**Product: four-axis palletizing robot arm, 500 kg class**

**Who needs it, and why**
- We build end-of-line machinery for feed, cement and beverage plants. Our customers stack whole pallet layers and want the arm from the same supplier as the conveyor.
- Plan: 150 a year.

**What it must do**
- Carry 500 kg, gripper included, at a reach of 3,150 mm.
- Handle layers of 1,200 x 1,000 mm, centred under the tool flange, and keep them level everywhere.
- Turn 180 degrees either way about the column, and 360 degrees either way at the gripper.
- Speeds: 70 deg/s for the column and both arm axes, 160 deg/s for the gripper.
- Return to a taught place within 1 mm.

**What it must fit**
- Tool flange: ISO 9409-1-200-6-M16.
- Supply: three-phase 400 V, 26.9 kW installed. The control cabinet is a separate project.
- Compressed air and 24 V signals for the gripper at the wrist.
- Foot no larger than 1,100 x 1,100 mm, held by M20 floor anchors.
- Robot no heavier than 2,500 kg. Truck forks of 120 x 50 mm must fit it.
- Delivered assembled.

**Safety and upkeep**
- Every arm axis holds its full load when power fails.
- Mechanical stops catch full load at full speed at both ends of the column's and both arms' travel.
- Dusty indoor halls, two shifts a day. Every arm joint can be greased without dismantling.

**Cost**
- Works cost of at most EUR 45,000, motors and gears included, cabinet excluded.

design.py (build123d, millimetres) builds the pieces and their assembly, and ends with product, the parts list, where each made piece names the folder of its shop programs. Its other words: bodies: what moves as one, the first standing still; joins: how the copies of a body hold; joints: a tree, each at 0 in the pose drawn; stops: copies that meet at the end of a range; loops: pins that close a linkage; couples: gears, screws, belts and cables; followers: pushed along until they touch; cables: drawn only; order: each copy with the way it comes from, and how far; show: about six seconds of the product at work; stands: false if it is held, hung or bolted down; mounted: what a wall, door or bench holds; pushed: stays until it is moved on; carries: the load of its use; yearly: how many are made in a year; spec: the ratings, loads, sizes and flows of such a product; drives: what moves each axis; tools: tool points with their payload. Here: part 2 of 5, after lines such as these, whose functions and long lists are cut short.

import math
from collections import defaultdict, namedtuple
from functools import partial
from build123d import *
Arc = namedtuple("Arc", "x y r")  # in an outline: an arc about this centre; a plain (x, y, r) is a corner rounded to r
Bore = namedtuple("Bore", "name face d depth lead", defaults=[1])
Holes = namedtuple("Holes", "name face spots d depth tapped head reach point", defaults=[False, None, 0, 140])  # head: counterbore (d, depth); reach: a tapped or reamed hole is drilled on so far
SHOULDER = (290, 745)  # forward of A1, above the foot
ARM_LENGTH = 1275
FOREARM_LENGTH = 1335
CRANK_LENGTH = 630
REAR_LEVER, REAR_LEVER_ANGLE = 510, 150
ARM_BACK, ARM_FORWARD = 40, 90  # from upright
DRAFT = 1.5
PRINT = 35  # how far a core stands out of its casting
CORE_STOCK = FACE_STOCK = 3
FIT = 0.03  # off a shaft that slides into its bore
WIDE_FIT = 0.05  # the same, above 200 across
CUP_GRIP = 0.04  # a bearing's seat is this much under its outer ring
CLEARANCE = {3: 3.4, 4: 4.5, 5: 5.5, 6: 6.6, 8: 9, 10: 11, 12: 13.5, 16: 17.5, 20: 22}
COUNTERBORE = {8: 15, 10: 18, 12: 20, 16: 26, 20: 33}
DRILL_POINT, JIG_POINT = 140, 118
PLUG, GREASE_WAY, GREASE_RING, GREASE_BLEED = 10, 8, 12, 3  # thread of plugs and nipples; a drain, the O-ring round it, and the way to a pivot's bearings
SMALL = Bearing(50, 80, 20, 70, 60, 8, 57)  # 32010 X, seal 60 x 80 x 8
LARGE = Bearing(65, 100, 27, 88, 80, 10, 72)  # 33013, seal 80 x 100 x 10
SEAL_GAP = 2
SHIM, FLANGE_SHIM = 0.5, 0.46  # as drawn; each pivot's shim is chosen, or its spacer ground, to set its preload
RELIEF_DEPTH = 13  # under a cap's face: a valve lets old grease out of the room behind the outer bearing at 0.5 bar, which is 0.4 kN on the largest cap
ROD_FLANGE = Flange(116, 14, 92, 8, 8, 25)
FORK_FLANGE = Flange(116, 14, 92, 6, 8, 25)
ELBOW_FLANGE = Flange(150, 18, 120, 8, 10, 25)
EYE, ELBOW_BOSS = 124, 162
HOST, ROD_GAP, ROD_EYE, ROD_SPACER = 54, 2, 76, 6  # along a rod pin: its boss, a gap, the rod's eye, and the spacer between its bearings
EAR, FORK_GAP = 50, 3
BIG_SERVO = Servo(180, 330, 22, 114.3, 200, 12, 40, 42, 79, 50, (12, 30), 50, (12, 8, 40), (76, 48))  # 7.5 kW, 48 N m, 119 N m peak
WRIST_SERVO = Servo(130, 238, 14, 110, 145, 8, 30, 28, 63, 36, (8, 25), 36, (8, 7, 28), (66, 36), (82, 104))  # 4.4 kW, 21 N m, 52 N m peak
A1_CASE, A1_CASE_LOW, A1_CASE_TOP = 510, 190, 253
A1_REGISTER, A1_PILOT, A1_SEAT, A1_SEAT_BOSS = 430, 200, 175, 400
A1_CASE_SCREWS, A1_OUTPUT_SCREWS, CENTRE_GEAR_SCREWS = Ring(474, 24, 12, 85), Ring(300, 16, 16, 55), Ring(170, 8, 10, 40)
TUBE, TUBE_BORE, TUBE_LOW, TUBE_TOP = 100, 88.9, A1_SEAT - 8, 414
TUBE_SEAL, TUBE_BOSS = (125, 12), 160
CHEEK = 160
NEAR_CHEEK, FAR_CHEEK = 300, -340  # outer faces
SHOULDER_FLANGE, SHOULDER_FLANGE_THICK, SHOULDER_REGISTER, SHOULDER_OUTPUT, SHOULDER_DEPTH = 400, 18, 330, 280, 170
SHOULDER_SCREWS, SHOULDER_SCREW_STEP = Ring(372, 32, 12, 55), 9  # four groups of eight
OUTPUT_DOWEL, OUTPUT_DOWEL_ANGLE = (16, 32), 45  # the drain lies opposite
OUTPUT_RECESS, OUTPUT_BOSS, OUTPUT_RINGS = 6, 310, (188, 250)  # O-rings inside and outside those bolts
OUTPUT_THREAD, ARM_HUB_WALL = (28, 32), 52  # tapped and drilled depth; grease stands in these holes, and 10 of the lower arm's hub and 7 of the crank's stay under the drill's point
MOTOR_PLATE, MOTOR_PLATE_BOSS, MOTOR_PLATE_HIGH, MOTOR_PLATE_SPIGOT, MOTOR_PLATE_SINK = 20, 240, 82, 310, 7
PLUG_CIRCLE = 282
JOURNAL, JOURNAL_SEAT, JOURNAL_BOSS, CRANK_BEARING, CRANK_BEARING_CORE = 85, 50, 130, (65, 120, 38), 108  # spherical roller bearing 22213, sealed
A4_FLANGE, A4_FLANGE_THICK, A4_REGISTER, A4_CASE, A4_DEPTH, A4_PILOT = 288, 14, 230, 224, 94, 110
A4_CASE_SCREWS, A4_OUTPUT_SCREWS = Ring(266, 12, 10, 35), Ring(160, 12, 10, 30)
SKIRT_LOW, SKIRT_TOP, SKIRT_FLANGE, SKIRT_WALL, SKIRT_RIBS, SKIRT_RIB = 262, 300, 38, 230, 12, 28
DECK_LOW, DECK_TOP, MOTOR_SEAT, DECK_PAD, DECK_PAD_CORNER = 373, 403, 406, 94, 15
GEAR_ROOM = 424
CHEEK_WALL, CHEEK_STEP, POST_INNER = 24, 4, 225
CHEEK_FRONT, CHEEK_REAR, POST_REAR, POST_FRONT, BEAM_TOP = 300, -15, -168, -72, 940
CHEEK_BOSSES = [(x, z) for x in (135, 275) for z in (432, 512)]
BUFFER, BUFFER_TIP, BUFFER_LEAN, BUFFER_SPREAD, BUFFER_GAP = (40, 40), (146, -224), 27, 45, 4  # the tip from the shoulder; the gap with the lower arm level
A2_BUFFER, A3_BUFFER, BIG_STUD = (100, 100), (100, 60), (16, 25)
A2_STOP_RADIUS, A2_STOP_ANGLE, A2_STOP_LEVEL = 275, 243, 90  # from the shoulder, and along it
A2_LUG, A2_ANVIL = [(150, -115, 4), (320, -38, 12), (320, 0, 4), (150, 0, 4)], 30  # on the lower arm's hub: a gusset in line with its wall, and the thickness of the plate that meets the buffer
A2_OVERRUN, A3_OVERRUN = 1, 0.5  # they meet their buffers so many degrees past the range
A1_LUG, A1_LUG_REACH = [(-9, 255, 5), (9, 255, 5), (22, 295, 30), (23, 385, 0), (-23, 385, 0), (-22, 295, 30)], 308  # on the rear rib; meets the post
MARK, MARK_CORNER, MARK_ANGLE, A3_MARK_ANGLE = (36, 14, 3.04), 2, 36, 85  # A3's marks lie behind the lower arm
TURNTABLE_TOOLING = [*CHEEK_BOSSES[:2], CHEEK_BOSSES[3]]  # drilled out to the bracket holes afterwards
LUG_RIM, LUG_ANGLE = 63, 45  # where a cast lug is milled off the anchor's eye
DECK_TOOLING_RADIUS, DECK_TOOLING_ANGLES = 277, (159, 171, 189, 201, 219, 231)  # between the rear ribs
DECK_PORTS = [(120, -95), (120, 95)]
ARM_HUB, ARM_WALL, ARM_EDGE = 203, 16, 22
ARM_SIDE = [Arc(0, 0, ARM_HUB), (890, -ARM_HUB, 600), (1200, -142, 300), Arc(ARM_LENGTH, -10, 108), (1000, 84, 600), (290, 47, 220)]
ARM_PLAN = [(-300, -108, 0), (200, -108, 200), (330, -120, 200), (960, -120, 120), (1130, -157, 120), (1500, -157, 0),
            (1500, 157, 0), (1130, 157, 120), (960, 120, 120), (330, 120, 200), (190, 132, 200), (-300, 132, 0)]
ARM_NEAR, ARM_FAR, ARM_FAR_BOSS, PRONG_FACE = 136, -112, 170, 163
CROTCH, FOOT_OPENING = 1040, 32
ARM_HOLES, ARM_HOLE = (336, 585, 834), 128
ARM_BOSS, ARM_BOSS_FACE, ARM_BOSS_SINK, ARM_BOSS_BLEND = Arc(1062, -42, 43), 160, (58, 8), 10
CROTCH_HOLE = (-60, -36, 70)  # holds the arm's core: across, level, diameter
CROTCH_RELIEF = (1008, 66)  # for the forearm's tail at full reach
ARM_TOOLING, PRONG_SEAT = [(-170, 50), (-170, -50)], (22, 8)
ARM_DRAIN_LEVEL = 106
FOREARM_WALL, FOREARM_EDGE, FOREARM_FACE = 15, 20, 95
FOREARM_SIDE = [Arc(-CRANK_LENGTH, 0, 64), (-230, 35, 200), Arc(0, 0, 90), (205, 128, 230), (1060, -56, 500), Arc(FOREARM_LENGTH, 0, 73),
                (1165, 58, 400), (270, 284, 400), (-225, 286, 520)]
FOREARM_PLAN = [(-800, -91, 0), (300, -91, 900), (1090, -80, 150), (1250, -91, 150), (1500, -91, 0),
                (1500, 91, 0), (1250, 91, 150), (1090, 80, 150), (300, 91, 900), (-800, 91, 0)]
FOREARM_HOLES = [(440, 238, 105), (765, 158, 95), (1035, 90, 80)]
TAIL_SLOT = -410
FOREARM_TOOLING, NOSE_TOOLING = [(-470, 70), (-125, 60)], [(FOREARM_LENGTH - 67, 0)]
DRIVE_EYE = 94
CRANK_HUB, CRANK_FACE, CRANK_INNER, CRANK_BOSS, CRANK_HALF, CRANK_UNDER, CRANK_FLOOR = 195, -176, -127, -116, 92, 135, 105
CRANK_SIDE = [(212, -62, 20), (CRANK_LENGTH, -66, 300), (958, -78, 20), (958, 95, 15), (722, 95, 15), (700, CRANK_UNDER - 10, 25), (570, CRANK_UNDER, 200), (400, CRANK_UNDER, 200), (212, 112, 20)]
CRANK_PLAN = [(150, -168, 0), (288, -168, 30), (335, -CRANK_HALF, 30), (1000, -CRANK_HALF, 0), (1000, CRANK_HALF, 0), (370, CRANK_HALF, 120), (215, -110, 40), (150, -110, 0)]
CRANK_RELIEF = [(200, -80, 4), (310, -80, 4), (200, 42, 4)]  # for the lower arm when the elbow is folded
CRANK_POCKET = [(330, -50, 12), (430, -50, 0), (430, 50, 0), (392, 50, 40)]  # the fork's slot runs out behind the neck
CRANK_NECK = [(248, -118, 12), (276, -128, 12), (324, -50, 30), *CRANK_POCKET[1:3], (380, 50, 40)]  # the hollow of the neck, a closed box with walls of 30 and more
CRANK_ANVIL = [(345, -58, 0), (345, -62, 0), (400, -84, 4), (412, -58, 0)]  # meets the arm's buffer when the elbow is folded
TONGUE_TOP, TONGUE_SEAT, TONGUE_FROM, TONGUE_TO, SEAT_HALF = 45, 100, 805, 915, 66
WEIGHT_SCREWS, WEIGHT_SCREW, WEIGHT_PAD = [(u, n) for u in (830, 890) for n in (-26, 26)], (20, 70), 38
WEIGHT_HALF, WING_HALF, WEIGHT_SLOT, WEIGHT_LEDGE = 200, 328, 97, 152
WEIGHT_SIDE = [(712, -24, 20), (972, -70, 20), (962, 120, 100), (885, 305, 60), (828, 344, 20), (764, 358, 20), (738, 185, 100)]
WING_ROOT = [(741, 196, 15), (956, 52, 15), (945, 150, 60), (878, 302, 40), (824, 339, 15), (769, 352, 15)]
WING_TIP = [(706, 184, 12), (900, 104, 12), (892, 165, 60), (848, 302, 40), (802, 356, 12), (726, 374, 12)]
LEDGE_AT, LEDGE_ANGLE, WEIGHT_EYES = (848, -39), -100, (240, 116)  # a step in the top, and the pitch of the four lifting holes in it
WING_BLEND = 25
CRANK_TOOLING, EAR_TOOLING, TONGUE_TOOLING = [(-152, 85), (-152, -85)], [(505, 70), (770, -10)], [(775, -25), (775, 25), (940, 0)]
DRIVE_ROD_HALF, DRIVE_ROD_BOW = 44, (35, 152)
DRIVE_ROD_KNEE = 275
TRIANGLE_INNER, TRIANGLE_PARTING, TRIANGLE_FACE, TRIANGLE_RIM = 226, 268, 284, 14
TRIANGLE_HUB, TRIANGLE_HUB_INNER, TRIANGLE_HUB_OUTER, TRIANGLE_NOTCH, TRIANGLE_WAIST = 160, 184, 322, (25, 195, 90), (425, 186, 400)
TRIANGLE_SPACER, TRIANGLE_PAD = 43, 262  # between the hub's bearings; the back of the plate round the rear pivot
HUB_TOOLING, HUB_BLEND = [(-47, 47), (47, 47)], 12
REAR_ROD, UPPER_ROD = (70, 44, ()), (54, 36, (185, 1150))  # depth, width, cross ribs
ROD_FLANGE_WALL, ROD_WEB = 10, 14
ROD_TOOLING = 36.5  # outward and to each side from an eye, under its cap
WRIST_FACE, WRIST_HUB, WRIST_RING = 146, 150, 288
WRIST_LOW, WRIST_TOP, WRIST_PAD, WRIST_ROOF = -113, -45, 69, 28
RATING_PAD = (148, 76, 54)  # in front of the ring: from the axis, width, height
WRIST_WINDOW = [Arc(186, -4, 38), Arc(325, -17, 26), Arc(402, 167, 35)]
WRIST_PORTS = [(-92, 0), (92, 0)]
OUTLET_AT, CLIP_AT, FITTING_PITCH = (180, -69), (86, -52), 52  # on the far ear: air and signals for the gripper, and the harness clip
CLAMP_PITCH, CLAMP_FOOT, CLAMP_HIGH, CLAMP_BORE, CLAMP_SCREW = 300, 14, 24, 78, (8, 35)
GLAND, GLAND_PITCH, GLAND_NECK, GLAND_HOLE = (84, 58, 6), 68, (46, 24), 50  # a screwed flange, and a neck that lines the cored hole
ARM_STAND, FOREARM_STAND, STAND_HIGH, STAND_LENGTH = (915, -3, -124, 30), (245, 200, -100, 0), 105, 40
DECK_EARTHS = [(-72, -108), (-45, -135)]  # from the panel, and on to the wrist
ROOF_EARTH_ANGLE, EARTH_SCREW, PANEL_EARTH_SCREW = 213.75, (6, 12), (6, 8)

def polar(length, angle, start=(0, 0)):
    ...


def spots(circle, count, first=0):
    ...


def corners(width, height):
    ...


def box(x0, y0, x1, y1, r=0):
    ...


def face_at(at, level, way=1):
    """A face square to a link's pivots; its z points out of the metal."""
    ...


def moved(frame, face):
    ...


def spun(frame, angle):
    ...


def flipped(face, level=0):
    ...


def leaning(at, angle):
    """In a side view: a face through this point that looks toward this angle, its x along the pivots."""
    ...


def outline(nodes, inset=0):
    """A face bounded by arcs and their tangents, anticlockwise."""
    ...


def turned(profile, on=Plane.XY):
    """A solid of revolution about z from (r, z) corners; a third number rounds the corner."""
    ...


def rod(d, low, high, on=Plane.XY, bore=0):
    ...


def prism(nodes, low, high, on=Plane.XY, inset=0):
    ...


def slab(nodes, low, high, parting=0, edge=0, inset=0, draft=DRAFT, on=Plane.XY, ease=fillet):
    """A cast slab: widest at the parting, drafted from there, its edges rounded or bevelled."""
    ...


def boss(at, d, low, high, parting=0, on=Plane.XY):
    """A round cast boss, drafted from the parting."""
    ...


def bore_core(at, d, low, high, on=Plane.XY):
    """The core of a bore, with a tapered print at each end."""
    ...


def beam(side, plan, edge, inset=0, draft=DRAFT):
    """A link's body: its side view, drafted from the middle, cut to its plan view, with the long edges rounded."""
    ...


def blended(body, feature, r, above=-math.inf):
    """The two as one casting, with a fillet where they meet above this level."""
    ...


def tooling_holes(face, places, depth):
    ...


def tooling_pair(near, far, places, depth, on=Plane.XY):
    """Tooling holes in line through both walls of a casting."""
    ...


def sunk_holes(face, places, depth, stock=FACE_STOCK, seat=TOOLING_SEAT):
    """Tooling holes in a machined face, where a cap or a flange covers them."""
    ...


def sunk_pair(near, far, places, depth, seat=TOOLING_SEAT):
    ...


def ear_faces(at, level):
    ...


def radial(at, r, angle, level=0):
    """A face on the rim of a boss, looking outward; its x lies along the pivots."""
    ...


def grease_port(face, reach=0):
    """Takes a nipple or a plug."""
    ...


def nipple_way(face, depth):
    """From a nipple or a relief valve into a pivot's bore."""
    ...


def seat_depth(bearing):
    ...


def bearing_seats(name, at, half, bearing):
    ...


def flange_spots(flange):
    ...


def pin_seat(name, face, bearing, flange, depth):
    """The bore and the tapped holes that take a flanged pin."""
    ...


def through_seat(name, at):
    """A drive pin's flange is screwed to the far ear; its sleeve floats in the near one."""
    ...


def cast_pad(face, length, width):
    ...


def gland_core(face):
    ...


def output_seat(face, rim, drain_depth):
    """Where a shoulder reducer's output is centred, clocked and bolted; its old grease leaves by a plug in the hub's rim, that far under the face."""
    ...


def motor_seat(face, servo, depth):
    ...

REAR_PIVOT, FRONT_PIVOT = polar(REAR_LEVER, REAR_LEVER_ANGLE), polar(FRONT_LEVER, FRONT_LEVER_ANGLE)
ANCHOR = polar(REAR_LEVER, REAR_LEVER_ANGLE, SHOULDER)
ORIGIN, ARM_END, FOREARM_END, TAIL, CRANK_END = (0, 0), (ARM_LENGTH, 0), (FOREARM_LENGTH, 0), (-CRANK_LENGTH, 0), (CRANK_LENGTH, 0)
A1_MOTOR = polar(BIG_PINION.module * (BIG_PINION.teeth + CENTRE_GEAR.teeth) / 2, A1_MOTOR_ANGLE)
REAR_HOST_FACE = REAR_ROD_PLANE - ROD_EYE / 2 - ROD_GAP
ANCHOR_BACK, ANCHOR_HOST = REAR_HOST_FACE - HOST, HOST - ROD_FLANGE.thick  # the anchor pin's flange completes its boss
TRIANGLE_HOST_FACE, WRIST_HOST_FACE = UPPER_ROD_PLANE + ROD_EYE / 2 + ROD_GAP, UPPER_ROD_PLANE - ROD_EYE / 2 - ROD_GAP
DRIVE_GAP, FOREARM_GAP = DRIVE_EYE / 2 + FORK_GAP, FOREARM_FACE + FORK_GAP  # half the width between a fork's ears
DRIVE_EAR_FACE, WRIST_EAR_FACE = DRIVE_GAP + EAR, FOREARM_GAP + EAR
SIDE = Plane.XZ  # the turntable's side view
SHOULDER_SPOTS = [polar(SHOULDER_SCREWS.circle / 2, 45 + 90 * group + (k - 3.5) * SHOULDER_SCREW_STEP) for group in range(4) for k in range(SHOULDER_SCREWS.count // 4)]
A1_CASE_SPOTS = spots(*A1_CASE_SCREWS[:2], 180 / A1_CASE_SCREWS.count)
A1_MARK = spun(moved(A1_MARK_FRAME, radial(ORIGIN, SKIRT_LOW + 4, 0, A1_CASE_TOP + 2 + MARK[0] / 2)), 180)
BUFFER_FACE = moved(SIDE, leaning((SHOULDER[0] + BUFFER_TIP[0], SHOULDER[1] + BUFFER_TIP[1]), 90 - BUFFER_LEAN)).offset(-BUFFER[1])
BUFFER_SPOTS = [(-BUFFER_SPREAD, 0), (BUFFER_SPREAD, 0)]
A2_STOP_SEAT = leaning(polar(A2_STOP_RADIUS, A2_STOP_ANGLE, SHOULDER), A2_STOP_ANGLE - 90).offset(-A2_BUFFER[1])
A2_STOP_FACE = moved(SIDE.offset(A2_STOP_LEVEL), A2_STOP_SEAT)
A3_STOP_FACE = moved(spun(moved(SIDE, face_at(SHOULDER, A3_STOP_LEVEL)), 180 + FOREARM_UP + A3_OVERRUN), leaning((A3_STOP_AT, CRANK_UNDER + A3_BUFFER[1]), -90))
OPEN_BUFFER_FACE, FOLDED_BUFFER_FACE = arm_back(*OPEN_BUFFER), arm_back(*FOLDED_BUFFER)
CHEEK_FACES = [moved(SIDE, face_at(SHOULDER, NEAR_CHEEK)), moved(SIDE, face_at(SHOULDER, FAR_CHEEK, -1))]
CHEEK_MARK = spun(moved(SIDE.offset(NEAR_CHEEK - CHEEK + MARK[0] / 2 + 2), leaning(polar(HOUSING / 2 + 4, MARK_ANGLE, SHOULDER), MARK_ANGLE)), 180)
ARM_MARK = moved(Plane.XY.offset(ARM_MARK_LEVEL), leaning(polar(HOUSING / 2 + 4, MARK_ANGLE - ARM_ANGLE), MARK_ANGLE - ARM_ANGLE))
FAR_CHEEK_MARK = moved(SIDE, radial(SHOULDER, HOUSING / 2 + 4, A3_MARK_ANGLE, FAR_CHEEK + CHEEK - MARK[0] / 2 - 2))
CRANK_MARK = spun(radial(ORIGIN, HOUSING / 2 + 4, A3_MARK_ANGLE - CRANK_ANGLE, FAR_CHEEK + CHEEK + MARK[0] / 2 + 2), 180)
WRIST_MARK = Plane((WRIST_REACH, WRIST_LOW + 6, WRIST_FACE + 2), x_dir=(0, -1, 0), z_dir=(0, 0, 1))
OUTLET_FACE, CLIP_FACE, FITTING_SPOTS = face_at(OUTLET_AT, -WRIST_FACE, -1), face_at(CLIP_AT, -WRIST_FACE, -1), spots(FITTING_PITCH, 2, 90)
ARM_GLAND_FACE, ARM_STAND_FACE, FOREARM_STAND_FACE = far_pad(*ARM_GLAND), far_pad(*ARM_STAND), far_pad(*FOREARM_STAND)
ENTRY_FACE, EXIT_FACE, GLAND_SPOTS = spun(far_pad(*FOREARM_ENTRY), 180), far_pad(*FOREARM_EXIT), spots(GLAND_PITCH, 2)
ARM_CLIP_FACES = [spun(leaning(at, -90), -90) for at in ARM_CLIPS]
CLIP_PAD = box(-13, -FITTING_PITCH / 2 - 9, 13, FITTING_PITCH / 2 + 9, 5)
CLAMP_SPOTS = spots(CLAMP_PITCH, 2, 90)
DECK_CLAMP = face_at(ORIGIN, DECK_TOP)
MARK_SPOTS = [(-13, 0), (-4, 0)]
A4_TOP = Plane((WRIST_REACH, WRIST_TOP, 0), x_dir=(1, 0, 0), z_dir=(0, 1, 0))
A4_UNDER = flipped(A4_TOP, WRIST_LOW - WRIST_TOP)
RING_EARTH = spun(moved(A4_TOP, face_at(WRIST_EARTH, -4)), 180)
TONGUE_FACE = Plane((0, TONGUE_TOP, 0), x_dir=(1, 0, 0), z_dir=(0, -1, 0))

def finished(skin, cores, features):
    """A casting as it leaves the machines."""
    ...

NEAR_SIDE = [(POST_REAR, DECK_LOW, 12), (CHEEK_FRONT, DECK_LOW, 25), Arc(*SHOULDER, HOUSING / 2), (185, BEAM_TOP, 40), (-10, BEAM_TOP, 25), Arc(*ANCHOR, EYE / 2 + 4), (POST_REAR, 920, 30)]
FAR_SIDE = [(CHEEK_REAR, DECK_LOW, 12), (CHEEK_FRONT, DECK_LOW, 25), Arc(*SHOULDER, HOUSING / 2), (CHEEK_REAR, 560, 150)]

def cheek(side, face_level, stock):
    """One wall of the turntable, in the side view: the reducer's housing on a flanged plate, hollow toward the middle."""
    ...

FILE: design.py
def turntable_skin(stock=0):
    ring_top, half = A1_CASE_TOP + SKIRT_FLANGE, 180 / SKIRT_RIBS
    near, far = NEAR_CHEEK - CHEEK_STEP - 8, -FAR_CHEEK - CHEEK_STEP - 8
    flank = lambda r: math.degrees(math.asin(SKIRT_RIB / 2 / r))
    gap = slab([(*polar(SKIRT_WALL + 2, flank(SKIRT_WALL) - half), 8), (*polar(340, flank(340) - half), 0), (*polar(340, half - flank(340)), 0),
                (*polar(SKIRT_WALL + 2, half - flank(SKIRT_WALL)), 8), (SKIRT_WALL + 3, 0, 100)], ring_top, DECK_LOW - 3, ring_top, draft=1)
    shelf = SIDE.to_local_coords(BUFFER_FACE.origin)
    lip, back = (polar(k, -BUFFER_LEAN, (shelf.X, shelf.Y)) for k in (32, -40))
    with BuildPart() as part:
        add(turned([(0, A1_CASE_TOP - stock), (SKIRT_LOW, A1_CASE_TOP - stock), (SKIRT_LOW, ring_top), (SKIRT_TOP - 2, DECK_LOW + 8), (SKIRT_TOP - 2, DECK_TOP, 8), (0, DECK_TOP)]))
        add([gap.rotate(Axis.Z, half + 2 * half * k) for k in range(SKIRT_RIBS)], mode=Mode.SUBTRACT)
        add(turned([(0, ring_top - 4), (14, ring_top - 4), (68, ring_top + 4), (74, ring_top + 12), (78, DECK_LOW + 10), (0, DECK_LOW + 10)], face_at(A1_MOTOR, 0)))  # round the pinion
        add(prism([(POST_REAR + 10, -near, 10), (CHEEK_FRONT - 18, -near, 10), (CHEEK_FRONT - 18, far, 10), (-40, far, 60), (-245, 300, 40), (-245, 100, 40), (POST_REAR + 10, 0, 0)], DECK_LOW + 6, DECK_TOP))
        add([prism(box(-DECK_PAD, -DECK_PAD, DECK_PAD, DECK_PAD, DECK_PAD_CORNER), DECK_TOP - 5, MOTOR_SEAT + stock, face_at(A1_MOTOR, 0)), rod(TUBE_BOSS, DECK_TOP - 5, MOTOR_SEAT + stock)])  # seats of motor and seal
        add(prism(A1_LUG, -A1_LUG_REACH, 8 - SKIRT_WALL, Plane.YZ))
        add(prism([(222, DECK_TOP - 10, 0), (262, DECK_LOW + 10, 0), (372, 505, 6), (354, 520, 6)], FAR_CHEEK + CHEEK - 5, NEAR_CHEEK - CHEEK + 5, SIDE))  # front wall
        add(prism([(258, DECK_LOW + 12, 0), (295, DECK_LOW + 8, 20), (lip[0] - 8, lip[1] - 20, 10), (*lip, 4), (*back, 4), (352, 490, 0)], -78, 78, SIDE))  # carries the buffers
        add(prism([(225, DECK_TOP + 1, 0), (290, DECK_TOP + 1, 10), (385, 450, 10), (335, 492, 10), (290, 492, 0)], -58, 58, SIDE), mode=Mode.SUBTRACT)  # cored out behind
        add([cheek(NEAR_SIDE, NEAR_CHEEK, stock), cheek(FAR_SIDE, FAR_CHEEK, stock)])
        add([prism(box(-MARK[0] / 2, -12, MARK[0] / 2 + 2, 12), -14, 0, face) for face in (CHEEK_MARK, FAR_CHEEK_MARK)])
        add(prism(box(-MARK[0] / 2 - 18, -10, MARK[0] / 2, 10, 3), -14, 0, A1_MARK))
        rim = A2_BUFFER[0] / 2 + 3
        top, foot = (polar(k, A2_STOP_ANGLE, tuple(A2_STOP_SEAT.origin)[:2]) for k in (-rim, rim + 5))
        add(prism([(*top, 3), (*foot, 0), (262, DECK_TOP - 8, 0), (358, 500, 0), (345, 511, 0)], A2_STOP_LEVEL - rim, NEAR_CHEEK - CHEEK + 3, SIDE))  # the rearward buffers' seats
        add(slab(box(-rim, -rim, rim, rim, 8), -40, 0, -40, inset=-2, draft=3, on=A3_STOP_FACE) & rod(2 * SKIRT_TOP, DECK_TOP - 5, SHOULDER[1]))
    return part.part


def turntable_cores(stock=0):
    with BuildPart() as gears:
        add(turned([(0, A1_CASE_TOP - PRINT), (GEAR_ROOM / 2, A1_CASE_TOP - PRINT), (GEAR_ROOM / 2, DECK_LOW - 2), (GEAR_ROOM / 2 - 2, DECK_LOW), (0, DECK_LOW)]))
        add(rod(TUBE + 10, DECK_LOW - 5, MOTOR_SEAT + PRINT))
        add(rod(124, A1_CASE_TOP + 50, DECK_LOW + 6, face_at(A1_MOTOR, 0)))
        add(rod(BIG_SERVO.pilot - 2 * CORE_STOCK, DECK_LOW, MOTOR_SEAT + PRINT, face_at(A1_MOTOR, 0)))
    r = SHOULDER_REGISTER / 2
    housings = [turned([(0, -CHEEK - PRINT), (r + 6, -CHEEK - PRINT), (r + 6, -36), (r - CORE_STOCK, -30), (r - CORE_STOCK, 5), (r - 6, PRINT), (0, PRINT)], face) for face in CHEEK_FACES]
    return [gears.part, *housings, bore_core(ANCHOR, SMALL.land - 2 * CORE_STOCK, ANCHOR_BACK, ANCHOR_BACK + ANCHOR_HOST, SIDE)]


ANCHOR_FACE = moved(SIDE, face_at(ANCHOR, ANCHOR_BACK + ANCHOR_HOST))
TURNTABLE_UNDER, A1_MOTOR_FACE = face_at(ORIGIN, A1_CASE_TOP, -1), face_at(A1_MOTOR, MOTOR_SEAT)
TURNTABLE_CUTS = [
    *tooling_pair(NEAR_CHEEK, FAR_CHEEK, TURNTABLE_TOOLING, 36, SIDE),
    tooling_holes(face_at(ORIGIN, DECK_TOP), [polar(DECK_TOOLING_RADIUS, angle) for angle in DECK_TOOLING_ANGLES], 36),
    Holes("grease ports", face_at(ORIGIN, DECK_TOP), DECK_PORTS, PLUG, DECK_TOP - DECK_LOW + 4, True),
    Bore("A1 register", TURNTABLE_UNDER, A1_REGISTER, 22),
    Holes("A1 case screws", TURNTABLE_UNDER, A1_CASE_SPOTS, A1_CASE_SCREWS.screw, 25, True),
    Bore("tube seal seat", face_at(ORIGIN, MOTOR_SEAT), *TUBE_SEAL),
    *motor_seat(A1_MOTOR_FACE, BIG_SERVO, MOTOR_SEAT - DECK_LOW - 6),
    *[cut for face in CHEEK_FACES for cut in (Bore("shoulder register", face, SHOULDER_REGISTER, 35), Holes("shoulder screws", face, SHOULDER_SPOTS, SHOULDER_SCREWS.screw, 27, True))],
    *pin_seat("anchor", ANCHOR_FACE, SMALL, ROD_FLANGE, ANCHOR_HOST),
    Holes("bracket holes", SIDE.offset(NEAR_CHEEK - 1), CHEEK_BOSSES, 16, 34, True),
    Holes("bracket holes", flipped(SIDE, FAR_CHEEK + 1), [(x, -z) for x, z in CHEEK_BOSSES], 16, 34, True),
    Holes("buffer studs", BUFFER_FACE, BUFFER_SPOTS, 10, 20, True),
    *[Holes("buffer studs", face, [ORIGIN], BIG_STUD[0], BIG_STUD[1] + 3, True, reach=BIG_STUD[1] + 7, point=JIG_POINT) for face in (A2_STOP_FACE, A3_STOP_FACE)],
    Holes("clamp screws", DECK_CLAMP, CLAMP_SPOTS, CLAMP_SCREW[0], 18, True),
    Holes("earth screws", DECK_CLAMP, DECK_EARTHS, EARTH_SCREW[0], 14, True),
    *[Holes("mark screws", face, MARK_SPOTS, 4, 8, True) for face in (CHEEK_MARK, FAR_CHEEK_MARK, A1_MARK)],
]


def make_turntable():
    with BuildPart() as lug_cut:
        with BuildSketch():
            SlotArc(Edge.make_circle(LUG_RIM + 8, start_angle=90 - LUG_ANGLE, end_angle=90 + LUG_ANGLE), 16)
        extrude(amount=-ANCHOR_HOST)
    return finished(turntable_skin(), [*turntable_cores(), lug_cut.part.moved(ANCHOR_FACE.location)], TURNTABLE_CUTS)


def motor_plate_skin(stock=0):
    rim, hub, spigot, slope = SHOULDER_FLANGE / 2, MOTOR_PLATE_BOSS / 2, (MOTOR_PLATE_SPIGOT - WIDE_FIT) / 2, math.tan(math.radians(DRAFT))
    top = MOTOR_PLATE_HIGH + stock
    with BuildPart() as part:
        add(turned([(0, 0), (rim, 0), (rim - MOTOR_PLATE * slope, MOTOR_PLATE, 4), (hub + (MOTOR_PLATE_HIGH - MOTOR_PLATE) * slope, MOTOR_PLATE, 12), (hub - stock * slope, top), (0, top)]))
        if stock:
            add([boss(ORIGIN, SHOULDER_FLANGE, -stock, 0), boss(ORIGIN, MOTOR_PLATE_SPIGOT + 2 * stock, -5, 0)])
        else:
            add(turned([(0, -5), (spigot - 0.8, -5), (spigot, -4.2), (spigot, 0), (0, 0)]))
    return part.part


def motor_plate_cores(stock=0):
    r = BIG_SERVO.pilot / 2 - CORE_STOCK
    return [turned([(0, -PRINT), (97, -PRINT), (100, -10), (96, MOTOR_PLATE_HIGH - 34, 12), (r, MOTOR_PLATE_HIGH - 32), (r, MOTOR_PLATE_HIGH + 5), (r - 3, MOTOR_PLATE_HIGH + PRINT), (0, MOTOR_PLATE_HIGH + PRINT)])]


PLUG_SPOTS = spots(PLUG_CIRCLE, 2, 90)
MOTOR_PLATE_CUTS = [
    *motor_seat(face_at(ORIGIN, MOTOR_PLATE_HIGH), BIG_SERVO, 32),
    Holes("plate screws", face_at(ORIGIN, MOTOR_PLATE), SHOULDER_SPOTS, CLEARANCE[SHOULDER_SCREWS.screw], MOTOR_PLATE + 1, head=(COUNTERBORE[SHOULDER_SCREWS.screw], MOTOR_PLATE_SINK)),
    Holes("grease ports", face_at(ORIGIN, MOTOR_PLATE), PLUG_SPOTS, PLUG, MOTOR_PLATE + 9, True),
]


def make_motor_plate():
    return finished(motor_plate_skin(), motor_plate_cores(), MOTOR_PLATE_CUTS)


def a2_lug():
    frame, joint = spun(Plane.XY, A2_STOP_ANGLE - 90 - ARM_BACK - A2_OVERRUN), ARM_NEAR - ARM_HUB_WALL
    anvil = box(A2_LUG[0][0], -A2_ANVIL, A2_LUG[1][0], 0, 4)
    return slab(A2_LUG, joint, ARM_NEAR - 2, joint, draft=1, on=frame) + slab(anvil, DRIVE_ROD_HALF + 5, joint, joint, draft=1, on=frame)  # the drive rod passes it at full reach


def lower_arm_skin(stock=0):
    with BuildPart() as part:
        add(blended(beam(ARM_SIDE, ARM_PLAN, ARM_EDGE), boss(ARM_BOSS, 2 * ARM_BOSS.r + 8, -ARM_BOSS_FACE, ARM_BOSS_FACE), ARM_BOSS_BLEND))  # the boss is for a balancer or a sling
        add(boss(ORIGIN, OUTPUT_BOSS + 8, 0, ARM_NEAR + stock))
        add(boss(ORIGIN, ARM_FAR_BOSS, ARM_FAR - stock, 0))
        add(boss(ARM_END, ELBOW_BOSS, -PRONG_FACE - stock, PRONG_FACE + stock))
        for angle in (145, 208):
            with BuildPart(mode=Mode.PRIVATE) as rib:
                loft([Plane.XY.offset(100) * outline(box(20, -12, 150, 12, 8)), Plane.XY.offset(ARM_BOSS_FACE - 6) * outline(box(20, -7, 52, 7, 6))], ruled=True)
            placed = rib.part.moved(Pos(ARM_BOSS.x, ARM_BOSS.y) * Rot(0, 0, angle))
            add([placed, placed.mirror(Plane.XY)])
        low, high = (polar(k, -BUFFER_LEAN, (BUFFER_TIP[0], BUFFER_TIP[1] + BUFFER_GAP)) for k in (-60, 42))
        add(slab([(*low, 7), (*high, 8), (high[0] + 22, 18 - ARM_HUB, 7)], -72, 72, edge=5, draft=1))  # meets the buffers
        add(prism(box(-MARK[0] / 2 - 2, -11, 4, 11, 3), -22, 0, ARM_MARK))
        add(prism(box(-12, -11, 16, 11, 3), -22, 0, CRANK_NIPPLE))
        add([a2_lug(), cast_pad(ARM_GLAND_FACE, *GLAND[:2]), cast_pad(ARM_STAND_FACE, STAND_LENGTH, FITTING_PITCH + 12)])
    return part.part


def lower_arm_cores(stock=0):
    with BuildPart() as room:
        add(beam(ARM_SIDE, ARM_PLAN, ARM_EDGE - 12, ARM_WALL))
        add(prism(box(150, -300, CROTCH - ARM_WALL, 300), -200, 200), mode=Mode.INTERSECT)
        add(prism([(-260, -260, 20), (FOOT_OPENING, -260, 0), (FOOT_OPENING, ARM_WALL + 2 - ARM_HUB, 0), (200, ARM_WALL + 2 - ARM_HUB, 0), (200, 40, 0), (95, 135, 0), (95, 350, 20), (-260, 350, 20)],
                  ARM_FAR + 28, ARM_NEAR - ARM_HUB_WALL))  # the open foot
        add(a2_lug(), mode=Mode.SUBTRACT)
        add(boss(ORIGIN, ARM_FAR_BOSS - 6, ARM_FAR, ARM_FAR + CRANK_BEARING[2] + 8, ARM_FAR), mode=Mode.SUBTRACT)  # round the crank's bearing
        add(rod(28, -130, 5, CRANK_NIPPLE), mode=Mode.SUBTRACT)  # a rib round the way of its grease
        add([prism(CLIP_PAD, -25, 0, face) for face in ARM_CLIP_FACES], mode=Mode.SUBTRACT)
        for u in ARM_HOLES:
            add(rod(ARM_HOLE, -60, PRINT, leaning((u, -ARM_HUB), -90)))
        add(prism(box(CROTCH, -FOREARM_GAP, ARM_LENGTH + 150, FOREARM_GAP, 25), -150, 240, Plane.XZ))  # the fork
        add(prism([(CROTCH + 4, CROTCH_RELIEF[1], 0), (CROTCH + 4, 110, 0), (CROTCH_RELIEF[0], 110, 0), (CROTCH_RELIEF[0], 82, 0)], -FOREARM_GAP + 4, FOREARM_GAP - 4))
        add([rod(CROTCH_HOLE[2], -ARM_WALL - 20, 14, radial((CROTCH, CROTCH_HOLE[0]), 0, 0, CROTCH_HOLE[1])), gland_core(ARM_GLAND_FACE)])
    bores = [bore_core(ORIGIN, CRANK_BEARING_CORE, ARM_FAR, ARM_NEAR), bore_core(ARM_END, LARGE.land - 2 * CORE_STOCK, -PRONG_FACE, PRONG_FACE)]
    sinks = [boss(ORIGIN, ARM_BOSS_SINK[0], -ARM_BOSS_SINK[1], PRINT, on=face) for face in ear_faces(ARM_BOSS, ARM_BOSS_FACE)]
    return [room.part, *bores, rod(40, -ARM_BOSS_FACE, ARM_BOSS_FACE, face_at(ARM_BOSS, 0)).fuse(*sinks)]


PRONG_FACES = ear_faces(ARM_END, PRONG_FACE)
ARM_OUTPUT = (face_at(ORIGIN, ARM_NEAR), ARM_HUB - 2, ARM_NEAR - ARM_DRAIN_LEVEL)
CRANK_NIPPLE = radial(ORIGIN, ARM_HUB, OUTPUT_DOWEL_ANGLE + 180, ARM_FAR + CRANK_BEARING[2] / 2)  # in line with the grease holes of the crank's bearing, and out of the crank's way
LOWER_ARM_CUTS = [
    *tooling_pair(158, -158, ARM_TOOLING, 80),
    *sunk_pair(PRONG_FACE, -PRONG_FACE, [polar(ELBOW_FLANGE.circle / 2, angle, ARM_END) for angle in (90, 270)], PRONG_FACE - FOREARM_GAP + 1, PRONG_SEAT),
    *output_seat(*ARM_OUTPUT),
    Bore("crank bearing seat", face_at(ORIGIN, ARM_FAR, -1), CRANK_BEARING[1] - CUP_GRIP, CRANK_BEARING[2]),
    grease_port(CRANK_NIPPLE, ARM_HUB - CRANK_BEARING[1] / 2 + 1),
    *[cut for face in PRONG_FACES for cut in pin_seat("elbow", face, LARGE, ELBOW_FLANGE, PRONG_FACE - FOREARM_GAP)],
    Holes("mark screws", ARM_MARK, MARK_SPOTS, 4, 8, True),
    *[Holes("buffer studs", face, [ORIGIN], 10, ARM_WALL + 4, True) for face in (OPEN_BUFFER_FACE, FOLDED_BUFFER_FACE)],
    *[Holes("clip screws", face, FITTING_SPOTS, 5, 13, True) for face in (*ARM_CLIP_FACES, ARM_STAND_FACE)],
    Holes("gland screws", ARM_GLAND_FACE, GLAND_SPOTS, 5, 13, True, reach=22),
]


def make_lower_arm():
    return finished(lower_arm_skin(), lower_arm_cores(), LOWER_ARM_CUTS)


def forearm_skin(stock=0):
    with BuildPart() as part:
        add(beam(FOREARM_SIDE, FOREARM_PLAN, FOREARM_EDGE))
        add(boss(ORIGIN, ELBOW_BOSS, -FOREARM_FACE - stock, FOREARM_FACE + stock))
        add(boss(FOREARM_END, WRIST_HUB - 8, -FOREARM_FACE - stock, FOREARM_FACE + stock))
        add(boss(TAIL, EYE + 1, -DRIVE_EAR_FACE - stock, DRIVE_EAR_FACE + stock))
        add([*[cast_pad(face, *GLAND[:2]) for face in (ENTRY_FACE, EXIT_FACE)], cast_pad(FOREARM_STAND_FACE, STAND_LENGTH, FITTING_PITCH + 12)])
    return part.part

def forearm_cores(stock=0):
    with BuildPart() as room:
        add(beam(FOREARM_SIDE, FOREARM_PLAN, FOREARM_EDGE - 12, FOREARM_WALL))
        add(prism(box(TAIL_SLOT + FOREARM_WALL, -200, FOREARM_LENGTH - 60, 400), -200, 200), mode=Mode.INTERSECT)
        add(rod(156, -100, 100), mode=Mode.SUBTRACT)  # the elbow's barrel
        for u, v, d in FOREARM_HOLES:
            add(rod(d, -45, PRINT, leaning((u, v), 76)))
        add([gland_core(face) for face in (ENTRY_FACE, EXIT_FACE)])
        add(prism(box(-CRANK_LENGTH - 110, -DRIVE_GAP, TAIL_SLOT, DRIVE_GAP, 20), -240, 110, Plane.XZ))  # the tail's fork
        add(rod(70, -30, 10, leaning((TAIL_SLOT, 85), 180)))
    return [room.part, bore_core(ORIGIN, LARGE.shoulder, -FOREARM_FACE, FOREARM_FACE), bore_core(FOREARM_END, SMALL.shoulder, -FOREARM_FACE, FOREARM_FACE),
            bore_core(TAIL, SMALL.land - 2 * CORE_STOCK, -DRIVE_EAR_FACE, DRIVE_EAR_FACE)]


ELBOW_NIPPLE, WRIST_NIPPLE = radial(ORIGIN, FOREARM_SIDE[2].r - 1, -100, -40), radial(FOREARM_END, FOREARM_SIDE[5].r, 30)
FOREARM_CUTS = [
    *tooling_pair(FOREARM_FACE, -FOREARM_FACE, FOREARM_TOOLING, 48),
    *sunk_pair(FOREARM_FACE, -FOREARM_FACE, NOSE_TOOLING, 45),
    grease_port(ELBOW_NIPPLE, FOREARM_SIDE[2].r - LARGE.shoulder / 2 + 2), grease_port(WRIST_NIPPLE, FOREARM_SIDE[5].r - SMALL.shoulder / 2 + 2),
    Holes("clip screws", FOREARM_STAND_FACE, FITTING_SPOTS, 5, 13, True),
    *[Holes("gland screws", face, GLAND_SPOTS, 5, 13, True, reach=22) for face in (ENTRY_FACE, EXIT_FACE)],
    *bearing_seats("elbow", ORIGIN, FOREARM_FACE, LARGE),
    *bearing_seats("wrist", FOREARM_END, FOREARM_FACE, SMALL),
    *through_seat("tail", TAIL),
]


def make_forearm():
    return finished(forearm_skin(), forearm_cores(), FOREARM_CUTS)


def crank_skin(stock=0):
    with BuildPart() as part:
        add(slab(CRANK_SIDE, -180, 100))
        add(prism(CRANK_PLAN, -300, 300, Plane.XZ), mode=Mode.INTERSECT)
        add(slab(CRANK_RELIEF, CRANK_BOSS - 2, 20, 20, inset=-3), mode=Mode.SUBTRACT)
        add(slab([Arc(0, 0, CRANK_HUB), (295, -64, 25), (295, 128, 25)], CRANK_FACE + 5, CRANK_INNER, CRANK_INNER, edge=8))
        add(boss(ORIGIN, OUTPUT_BOSS, CRANK_FACE - stock, CRANK_INNER - 5, CRANK_INNER))
        add(boss(ORIGIN, JOURNAL_BOSS, CRANK_INNER - 5, CRANK_BOSS + stock, CRANK_INNER))
        add(boss(CRANK_END, EYE + 2, -DRIVE_EAR_FACE - stock, DRIVE_EAR_FACE + stock))
        add([rod(WEIGHT_PAD, TONGUE_TOP - TONGUE_SEAT - stock, -10, moved(TONGUE_FACE, face_at(spot, 0))) for spot in WEIGHT_SCREWS])  # the counterweight's seat
        add([prism(CRANK_ANVIL, 1 - CRANK_HALF, -DRIVE_GAP - 1), prism(box(-33, -11, 4, 11, 3), -34, 0, CRANK_MARK)])
    return part.part


def crank_cores(stock=0):
    with BuildPart() as room:
        add(prism([(400, -110, 0), (1000, -110, 0), (1000, TONGUE_TOP, 0), (712, TONGUE_TOP, 20), (686, CRANK_FLOOR - 9, 25), (570, CRANK_FLOOR, 200), (400, CRANK_FLOOR, 8)], -DRIVE_GAP, DRIVE_GAP))  # the fork
        add([prism(CRANK_POCKET, -92, 110, Plane.XZ), prism(CRANK_NECK, -92, -2, Plane.XZ)])
    return [room.part, bore_core(ORIGIN, JOURNAL - 2 * CORE_STOCK, CRANK_FACE, CRANK_BOSS), bore_core(CRANK_END, SMALL.land - 2 * CORE_STOCK, -DRIVE_EAR_FACE, DRIVE_EAR_FACE)]


CRANK_OUTPUT = (face_at(ORIGIN, CRANK_FACE, -1), CRANK_HUB, 28)
CRANK_CUTS = [
    tooling_holes(face_at(ORIGIN, CRANK_INNER), CRANK_TOOLING, 50),
    *tooling_pair(CRANK_HALF, -CRANK_HALF, EAR_TOOLING, 46),
    tooling_holes(TONGUE_FACE, TONGUE_TOOLING, 54),
    *output_seat(*CRANK_OUTPUT),
    Holes("mark screws", CRANK_MARK, MARK_SPOTS, 4, 8, True),
    Bore("journal bore", face_at(ORIGIN, CRANK_BOSS), JOURNAL, CRANK_BOSS - CRANK_FACE - OUTPUT_RECESS + 1),
    *through_seat("drive rod", CRANK_END),
    Holes("counterweight screws", TONGUE_FACE, WEIGHT_SCREWS, CLEARANCE[WEIGHT_SCREW[0]], TONGUE_SEAT - TONGUE_TOP + 4, head=(COUNTERBORE[WEIGHT_SCREW[0]], 21)),
]


def make_crank():
    return finished(crank_skin(), crank_cores(), CRANK_CUTS)


LEDGE_FACE = leaning(LEDGE_AT, LEDGE_ANGLE)


def counterweight_skin(stock=0):
    with BuildPart() as part:
        add(slab(WEIGHT_SIDE, -WEIGHT_HALF, WEIGHT_HALF, edge=12, draft=1))
        with BuildPart(mode=Mode.PRIVATE) as wing:
            loft([Plane.XY.offset(WEIGHT_HALF - 20) * outline(WING_ROOT), Plane.XY.offset(WING_HALF) * outline(WING_TIP)], ruled=True)
            fillet(wing.edges().group_by(Axis.Z)[-1], 7)
        root = blended(prism(box(600, -100, 1100, 500), 0, WEIGHT_HALF), wing.part, WING_BLEND) & prism(WEIGHT_SIDE, WEIGHT_HALF - 5, WING_HALF, inset=17)
        add([side for piece in (wing.part, root) for side in (piece, piece.mirror(Plane.XY))])
        add(prism(box(650, -100, 1000, TONGUE_SEAT + 6), -WEIGHT_SLOT, WEIGHT_SLOT).fuse(prism(box(-WEIGHT_LEDGE, -200, WEIGHT_LEDGE, 200), 0, 60, LEDGE_FACE)), mode=Mode.SUBTRACT)  # takes the crank's tail
        add(prism(box(TONGUE_FROM, TONGUE_SEAT - stock, TONGUE_TO, TONGUE_SEAT + 20), -SEAT_HALF, SEAT_HALF))
        add(prism([(650, -270, 0), (795, -130, 120), (795, 130, 120), (650, 270, 0)], -400, -205, Plane.XZ).fuse(
            prism([(650, -WEIGHT_SLOT, 0), (795, -WEIGHT_SLOT, 30), (795, WEIGHT_SLOT, 30), (650, WEIGHT_SLOT, 0)], -210, -60, Plane.XZ)), mode=Mode.SUBTRACT)  # clears the turntable
    return part.part


WEIGHT_CUTS = [Holes("crank screws", TONGUE_FACE.offset(TONGUE_TOP - TONGUE_SEAT), WEIGHT_SCREWS, WEIGHT_SCREW[0], 42, True), Holes("lifting holes", LEDGE_FACE, corners(*WEIGHT_EYES), 16, 28, True)]


def make_counterweight():
    return finished(counterweight_skin(), [], WEIGHT_CUTS)


def recesses(nodes, wall, web, half, spans):
    """The two hollow flanks of an I section, between cross ribs."""
    with BuildPart() as part:
        add(slab(nodes, web / 2, half + 1, half + 1, edge=3, inset=wall, draft=5))
        add([slab(box(a, -300, b, 300, 5), web / 2 - 1, half + 2, web / 2 - 1, draft=8) for a, b in spans], mode=Mode.SUBTRACT)
    return [part.part, part.part.mirror(Plane.XY)]


def drive_rod_skin(stock=0):
    front, rear = DRIVE_ROD_BOW
    knee, end = DRIVE_ROD_KNEE, ARM_LENGTH
    side = [Arc(0, 0, 52), (knee + 5, front, 200), (end - knee - 5, front, 200), Arc(end, 0, 52), (end - knee, rear, 260), (knee, rear, 260)]
    with BuildPart() as part:
        add(slab(side, -DRIVE_ROD_HALF, DRIVE_ROD_HALF, edge=7))
        add(recesses(side, 16, 24, DRIVE_ROD_HALF, [(-100, 85), (end / 2 - 14, end / 2 + 14), (end - 85, end + 100)]), mode=Mode.SUBTRACT)
        for at in (ORIGIN, ARM_END):
            add(boss(at, EYE - 4, -DRIVE_EYE / 2 - stock, DRIVE_EYE / 2 + stock))
    return part.part


def eye_cores(length, half):
    return [bore_core((u, 0), SMALL.shoulder, -half, half) for u in (0, length)]


DRIVE_NIPPLES = [radial(ORIGIN, EYE / 2 - 2, -80), radial(ARM_END, EYE / 2 - 2, -100)]
DRIVE_ROD_CUTS = [
    tooling_holes(face_at(ORIGIN, 20), [(u, v) for a, v in ((115, 35), (160, 50)) for u in (a, ARM_LENGTH - a)], 40),
    *bearing_seats("lower", ORIGIN, DRIVE_EYE / 2, SMALL), *bearing_seats("upper", ARM_END, DRIVE_EYE / 2, SMALL),
    *[cut for face in DRIVE_NIPPLES for cut in nipple_way(face, (EYE - SMALL.shoulder) / 2)],
]


def make_drive_rod():
    return finished(drive_rod_skin(), eye_cores(ARM_LENGTH, DRIVE_EYE / 2), DRIVE_ROD_CUTS)


def levelling_rod_skin(length, section, stock=0):
    depth, width, ribs = section
    side = [Arc(0, 0, 50), (130, -depth / 2, 250), (length - 130, -depth / 2, 250), Arc(length, 0, 50), (length - 130, depth / 2, 250), (130, depth / 2, 250)]
    with BuildPart() as part:
        add(slab(side, -width / 2, width / 2, edge=4))
        add(recesses(side, ROD_FLANGE_WALL, ROD_WEB, width / 2, [(-100, 76), *[(u - 8, u + 8) for u in ribs], (length - 76, length + 100)]), mode=Mode.SUBTRACT)
        for u in (0, length):
            add(boss((u, 0), EYE + 1, -ROD_EYE / 2 - stock, ROD_EYE / 2 + stock))
    return part.part


def rod_nipples(length, seal_sides):
    return [radial((u, 0), (EYE + 1) / 2, 90, way * ((ROD_EYE - ROD_SPACER) / 2 - seat_depth(SMALL))) for u, way in zip((0, length), seal_sides)]


def rod_reliefs(length, seal_sides):
    return [radial((u, 0), EYE / 2, -90, way * (RELIEF_DEPTH - ROD_EYE / 2)) for u, way in zip((0, length), seal_sides)]


def levelling_rod_cuts(length, seal_sides):
    """Each eye has a short seat toward its pin's boss, and a long one under its cap."""
    cuts = sunk_pair(ROD_EYE / 2, -ROD_EYE / 2, [(u, v) for u in (-ROD_TOOLING, length + ROD_TOOLING) for v in (-ROD_TOOLING, ROD_TOOLING)], ROD_EYE / 2 + 2)
    cuts += [cut for face in rod_nipples(length, seal_sides) for cut in nipple_way(face, (EYE + 1 - SMALL.shoulder) / 2)]
    cuts += [cut for face in rod_reliefs(length, seal_sides) for cut in nipple_way(face, (EYE - SMALL.outer) / 2)]
    for u, way in zip((0, length), seal_sides):
        cuts += [Bore("inner bearing seat", face_at((u, 0), way * ROD_EYE / 2, way), SMALL.outer - CUP_GRIP, seat_depth(SMALL)),
                 Bore("outer bearing seat", face_at((u, 0), -way * ROD_EYE / 2, -way), SMALL.outer - CUP_GRIP, ROD_EYE - seat_depth(SMALL) - ROD_SPACER)]
    return cuts


REAR_EYES, UPPER_EYES = (ARM_LENGTH, (-1, -1)), (FOREARM_LENGTH, (1, -1))
REAR_ROD_CUTS, UPPER_ROD_CUTS = levelling_rod_cuts(*REAR_EYES), levelling_rod_cuts(*UPPER_EYES)


def make_rear_rod():
    return finished(levelling_rod_skin(ARM_LENGTH, REAR_ROD), eye_cores(ARM_LENGTH, ROD_EYE / 2), REAR_ROD_CUTS)


def make_upper_rod():
    return finished(levelling_rod_skin(FOREARM_LENGTH, UPPER_ROD), eye_cores(FOREARM_LENGTH, ROD_EYE / 2), UPPER_ROD_CUTS)


def triangle_skin(stock=0):
    side = [Arc(0, 0, TRIANGLE_HUB / 2 + 7), TRIANGLE_WAIST, Arc(*FRONT_PIVOT, 69), TRIANGLE_NOTCH, Arc(*REAR_PIVOT, 66)]
    rear = spun(face_at(REAR_PIVOT, 0), REAR_LEVER_ANGLE)
    with BuildPart() as part:
        add(slab(side, TRIANGLE_INNER, TRIANGLE_FACE, TRIANGLE_PARTING, edge=5))
        add(slab(side, TRIANGLE_INNER - 1, TRIANGLE_PARTING, TRIANGLE_INNER - 1, edge=5, inset=TRIANGLE_RIM, draft=3), mode=Mode.SUBTRACT)  # hollow behind
        add(slab(box(-8, 60, 8, TRIANGLE_NOTCH[1] - 2, 4), TRIANGLE_INNER + 6, TRIANGLE_PARTING + 2, TRIANGLE_PARTING + 2, draft=2))
        add(boss(ORIGIN, TRIANGLE_HUB + 2, TRIANGLE_HUB_INNER - stock, TRIANGLE_HUB_OUTER + stock, TRIANGLE_PARTING))
        hub = TRIANGLE_HUB / 2
        blend = turned([(0, -4), (hub + 2 * HUB_BLEND, -4), (hub + 2 * HUB_BLEND, -1), (hub + 1, 1, HUB_BLEND), (hub - 2, 2 * HUB_BLEND), (0, 2 * HUB_BLEND)], face_at(ORIGIN, TRIANGLE_FACE))
        add(blend & slab(side, TRIANGLE_FACE - 5, TRIANGLE_HUB_OUTER, TRIANGLE_FACE - 5, inset=2))
        add(boss(FRONT_PIVOT, EYE + 2, TRIANGLE_HOST_FACE, TRIANGLE_PARTING + 2, TRIANGLE_PARTING))
        add(slab(box(-85, -120, 100, 120), TRIANGLE_INNER - 1, TRIANGLE_PARTING, TRIANGLE_INNER - 1, draft=20, on=rear), mode=Mode.SUBTRACT)
        add(slab(side, TRIANGLE_PAD, TRIANGLE_FACE - 6, TRIANGLE_PARTING, inset=2) & slab(box(-190, -120, 100, 120), TRIANGLE_PAD, TRIANGLE_FACE, TRIANGLE_FACE, draft=20, on=rear))
        add(boss(REAR_PIVOT, EYE, REAR_HOST_FACE - HOST - stock, REAR_HOST_FACE, TRIANGLE_PARTING))
    return part.part


def triangle_cores(stock=0):
    d = SMALL.land - 2 * CORE_STOCK
    return [bore_core(ORIGIN, LARGE.shoulder, TRIANGLE_HUB_INNER, TRIANGLE_HUB_OUTER), bore_core(FRONT_PIVOT, d, TRIANGLE_HOST_FACE, TRIANGLE_FACE),
            bore_core(REAR_PIVOT, d, REAR_HOST_FACE - HOST, REAR_HOST_FACE)]


TRIANGLE_FRONT_FACE, TRIANGLE_REAR_FACE = face_at(FRONT_PIVOT, TRIANGLE_HOST_FACE + HOST), face_at(REAR_PIVOT, REAR_HOST_FACE - HOST, -1)
TRIANGLE_NIPPLE, FLANGE_TOOLING = radial(ORIGIN, TRIANGLE_HUB / 2 + 6.5, -112, 245), [(ROD_FLANGE.circle / 2, 0)]
TRIANGLE_RELIEF = radial(ORIGIN, TRIANGLE_HUB / 2, 170, TRIANGLE_HUB_OUTER - RELIEF_DEPTH)
TRIANGLE_CUTS = [
    *sunk_pair(TRIANGLE_HUB_OUTER, TRIANGLE_HUB_INNER, HUB_TOOLING, (TRIANGLE_HUB_OUTER - TRIANGLE_HUB_INNER) / 2 + 2),
    *sunk_holes(TRIANGLE_FRONT_FACE, FLANGE_TOOLING, HOST + 1, TRIANGLE_FACE - TRIANGLE_HOST_FACE - HOST), *sunk_holes(TRIANGLE_REAR_FACE, FLANGE_TOOLING, HOST + 1),
    grease_port(TRIANGLE_NIPPLE, (TRIANGLE_HUB - LARGE.shoulder) / 2 + 9), *nipple_way(TRIANGLE_RELIEF, (TRIANGLE_HUB - LARGE.outer) / 2),
    Bore("inner bearing seat", face_at(ORIGIN, TRIANGLE_HUB_INNER, -1), LARGE.outer - CUP_GRIP, seat_depth(LARGE)),
    Bore("outer bearing seat", face_at(ORIGIN, TRIANGLE_HUB_OUTER), LARGE.outer - CUP_GRIP, TRIANGLE_HUB_OUTER - TRIANGLE_HUB_INNER - seat_depth(LARGE) - TRIANGLE_SPACER),
    Bore("flange recess", face_at(FRONT_PIVOT, TRIANGLE_FACE), ROD_FLANGE.d + 2, TRIANGLE_FACE - TRIANGLE_HOST_FACE - HOST, 0),
    *pin_seat("front", TRIANGLE_FRONT_FACE, SMALL, ROD_FLANGE, HOST), *pin_seat("rear", TRIANGLE_REAR_FACE, SMALL, ROD_FLANGE, HOST),
]


def make_triangle():
    return finished(triangle_skin(), triangle_cores(), TRIANGLE_CUTS)


def wrist_skin(stock=0):
    low = WRIST_LOW + 3
    frame = [Arc(0, 0, WRIST_HUB / 2 - 3), (105, low, 150), (402, low, 70), Arc(*FRONT_PIVOT, EYE / 2 + 4), (88, 72, 90)]
    ear = [Arc(0, 0, WRIST_HUB / 2 - 3), (105, low, 150), (300, low, 10), (300, WRIST_TOP - 4, 10), (215, WRIST_TOP - 4, 60)]
    with BuildPart() as part:
        add(slab(frame, FOREARM_GAP, WRIST_FACE, FOREARM_GAP, edge=6))
        add(slab(WRIST_WINDOW, FOREARM_GAP - 1, WRIST_FACE + 1, WRIST_FACE + 1, draft=4), mode=Mode.SUBTRACT)
        add(boss(FRONT_PIVOT, EYE + 20, WRIST_HOST_FACE - 3, WRIST_FACE + 1, WRIST_FACE + 1), mode=Mode.SUBTRACT)
        add(slab(ear, -WRIST_FACE, -FOREARM_GAP, -FOREARM_GAP, edge=6))
        add(turned([(0, WRIST_LOW - WRIST_TOP - stock), (WRIST_RING / 2, WRIST_LOW - WRIST_TOP - stock), (WRIST_RING / 2, -4, 6), (0, -4)], A4_TOP))
        add(prism(box(-WRIST_PAD, -WRIST_PAD, WRIST_PAD, WRIST_PAD, 12), -10, stock, A4_TOP))
        front, wide, high = RATING_PAD
        add(prism(box(front - 20, -wide / 2, front, wide / 2, 3), -high - 9, -9, A4_TOP))
        for way in (1, -1):
            add(boss(ORIGIN, WRIST_HUB + 1, *sorted((way * FOREARM_GAP, way * (WRIST_EAR_FACE + stock))), way * FOREARM_GAP))
        add(boss(FRONT_PIVOT, EYE - 2, WRIST_HOST_FACE - HOST - stock, WRIST_HOST_FACE, FOREARM_GAP))
        add(slab(box(-MARK[0] / 2 - 2, -11, 2, 11, 3), -12, 0, -12, on=WRIST_MARK))
    return part.part


def wrist_cores(stock=0):
    r, pilot = A4_REGISTER / 2 - CORE_STOCK, WRIST_SERVO.pilot / 2 - CORE_STOCK
    d = SMALL.land - 2 * CORE_STOCK
    return [turned([(0, WRIST_LOW - WRIST_TOP - PRINT), (r, WRIST_LOW - WRIST_TOP - PRINT), (r, -WRIST_ROOF, 10), (pilot, -WRIST_ROOF), (pilot, PRINT), (0, PRINT)], A4_TOP),
            bore_core(ORIGIN, d, -WRIST_EAR_FACE, WRIST_EAR_FACE), bore_core(FRONT_PIVOT, d, WRIST_HOST_FACE - HOST, WRIST_HOST_FACE)]


WRIST_TOP_FACE = face_at(FRONT_PIVOT, WRIST_HOST_FACE - HOST, -1)
WRIST_CUTS = [
    *sunk_pair(WRIST_EAR_FACE, -WRIST_EAR_FACE, spots(FORK_FLANGE.circle, 2), EAR + 1), *sunk_holes(WRIST_TOP_FACE, spots(ROD_FLANGE.circle, 2), HOST + 1),
    Holes("grease ports", A4_TOP.offset(-4), WRIST_PORTS, PLUG, WRIST_ROOF, True),
    *[Holes("fitting screws", face, FITTING_SPOTS, 5, 13, True) for face in (OUTLET_FACE, CLIP_FACE)],
    Holes("earth screw", RING_EARTH, [ORIGIN], EARTH_SCREW[0], 14, True),
    *[cut for face in ear_faces(ORIGIN, WRIST_EAR_FACE) for cut in pin_seat("wrist", face, SMALL, FORK_FLANGE, EAR)],
    *pin_seat("upper rod", WRIST_TOP_FACE, SMALL, ROD_FLANGE, HOST),
    *motor_seat(A4_TOP, WRIST_SERVO, WRIST_ROOF),
    Bore("A4 register", A4_UNDER, A4_REGISTER, 12),
    Holes("A4 case screws", A4_UNDER, spots(*A4_CASE_SCREWS[:2], 15), A4_CASE_SCREWS.screw, 24, True),
    Holes("mark screws", WRIST_MARK, MARK_SPOTS, 4, 8, True),
]


def make_wrist():
    return finished(wrist_skin(), wrist_cores(), WRIST_CUTS)


# ======== Turned, milled and cut pieces. A profile is a row of (r, z) corners, anticlockwise
def blind_thread(d, depth, level, way=1):
    return Holes("end screw", face_at(ORIGIN, level, way), [ORIGIN], d, depth, True)


def flange_holes(flange):
    return Holes("flange holes", face_at(ORIGIN, flange.thick), flange_spots(flange), CLEARANCE[flange.screw], flange.thick + 1, head=(COUNTERBORE[flange.screw], flange.screw + 0.5))


def pin_profile(bearing, flange, shank, seat):
    """From the tip up: bearing seat, a shank that is also the seal's land, the flange."""
    r, land, rim, tip = (bearing.bore - FIT) / 2, (bearing.land - FIT) / 2, flange.d / 2, -shank - seat
    return [(0, tip), (r - 1, tip), (r, tip + 1), (r, -shank), (land - 1, -shank), (land, 1 - shank), (land, 0),
            (rim - 0.5, 0), (rim, 0.5), (rim, flange.thick - 1), (rim - 1, flange.thick), (0, flange.thick)]


def stub_profile(bearing, flange, spigot, shank, tip):
    """From the foot up: a spigot, the flange, the seal's land, the bearing seat."""
    r, land, rim = (bearing.bore - FIT) / 2, (bearing.land - FIT) / 2, flange.d / 2
    return [(0, -spigot), (land - 1, -spigot), (land, 1 - spigot), (land, 0), (rim - 0.5, 0), (rim, 0.5), (rim, flange.thick - 1), (rim - 1, flange.thick),
            (land, flange.thick), (land, shank - 1), (land - 1, shank), (r, shank), (r, tip - 1), (r - 1, tip), (0, tip)]


ROD_SHANK, FORK_SHANK = HOST + ROD_GAP + SMALL.seal + SEAL_GAP, FLANGE_SHIM + EAR + FORK_GAP + SMALL.seal + SEAL_GAP
ELBOW_SHANK = PRONG_FACE - FOREARM_FACE + LARGE.seal + SEAL_GAP
ROD_STACK, TRIANGLE_STACK = 2 * SMALL.width + ROD_SPACER, 2 * LARGE.width + TRIANGLE_SPACER
TRIANGLE_SHANK = TRIANGLE_HUB_INNER - PRONG_FACE + LARGE.seal + SEAL_GAP
TRIANGLE_TIP, ANCHOR_TIP = TRIANGLE_SHANK + TRIANGLE_STACK - 0.5, ROD_SHANK - ANCHOR_HOST + ROD_STACK - 0.5

ROD_PIN = pin_profile(SMALL, ROD_FLANGE, ROD_SHANK, ROD_STACK - 0.5)
FORK_PIN = pin_profile(SMALL, FORK_FLANGE, FORK_SHANK, SMALL.width - 1)
ELBOW_PIN = pin_profile(LARGE, ELBOW_FLANGE, FLANGE_SHIM + ELBOW_SHANK, LARGE.width - 1)
TRIANGLE_PIN = [*pin_profile(LARGE, ELBOW_FLANGE, ELBOW_SHANK, LARGE.width - 1)[:-1], ((LARGE.land - FIT) / 2, ELBOW_FLANGE.thick), ((LARGE.land - FIT) / 2, TRIANGLE_SHANK - 1),
                (LARGE.land / 2 - 1, TRIANGLE_SHANK), ((LARGE.bore - FIT) / 2, TRIANGLE_SHANK), ((LARGE.bore - FIT) / 2, TRIANGLE_TIP - 1), (LARGE.bore / 2 - 1, TRIANGLE_TIP), (0, TRIANGLE_TIP)]
ANCHOR_PIN = stub_profile(SMALL, ROD_FLANGE, ANCHOR_HOST, ROD_SHANK - ANCHOR_HOST, ANCHOR_TIP)
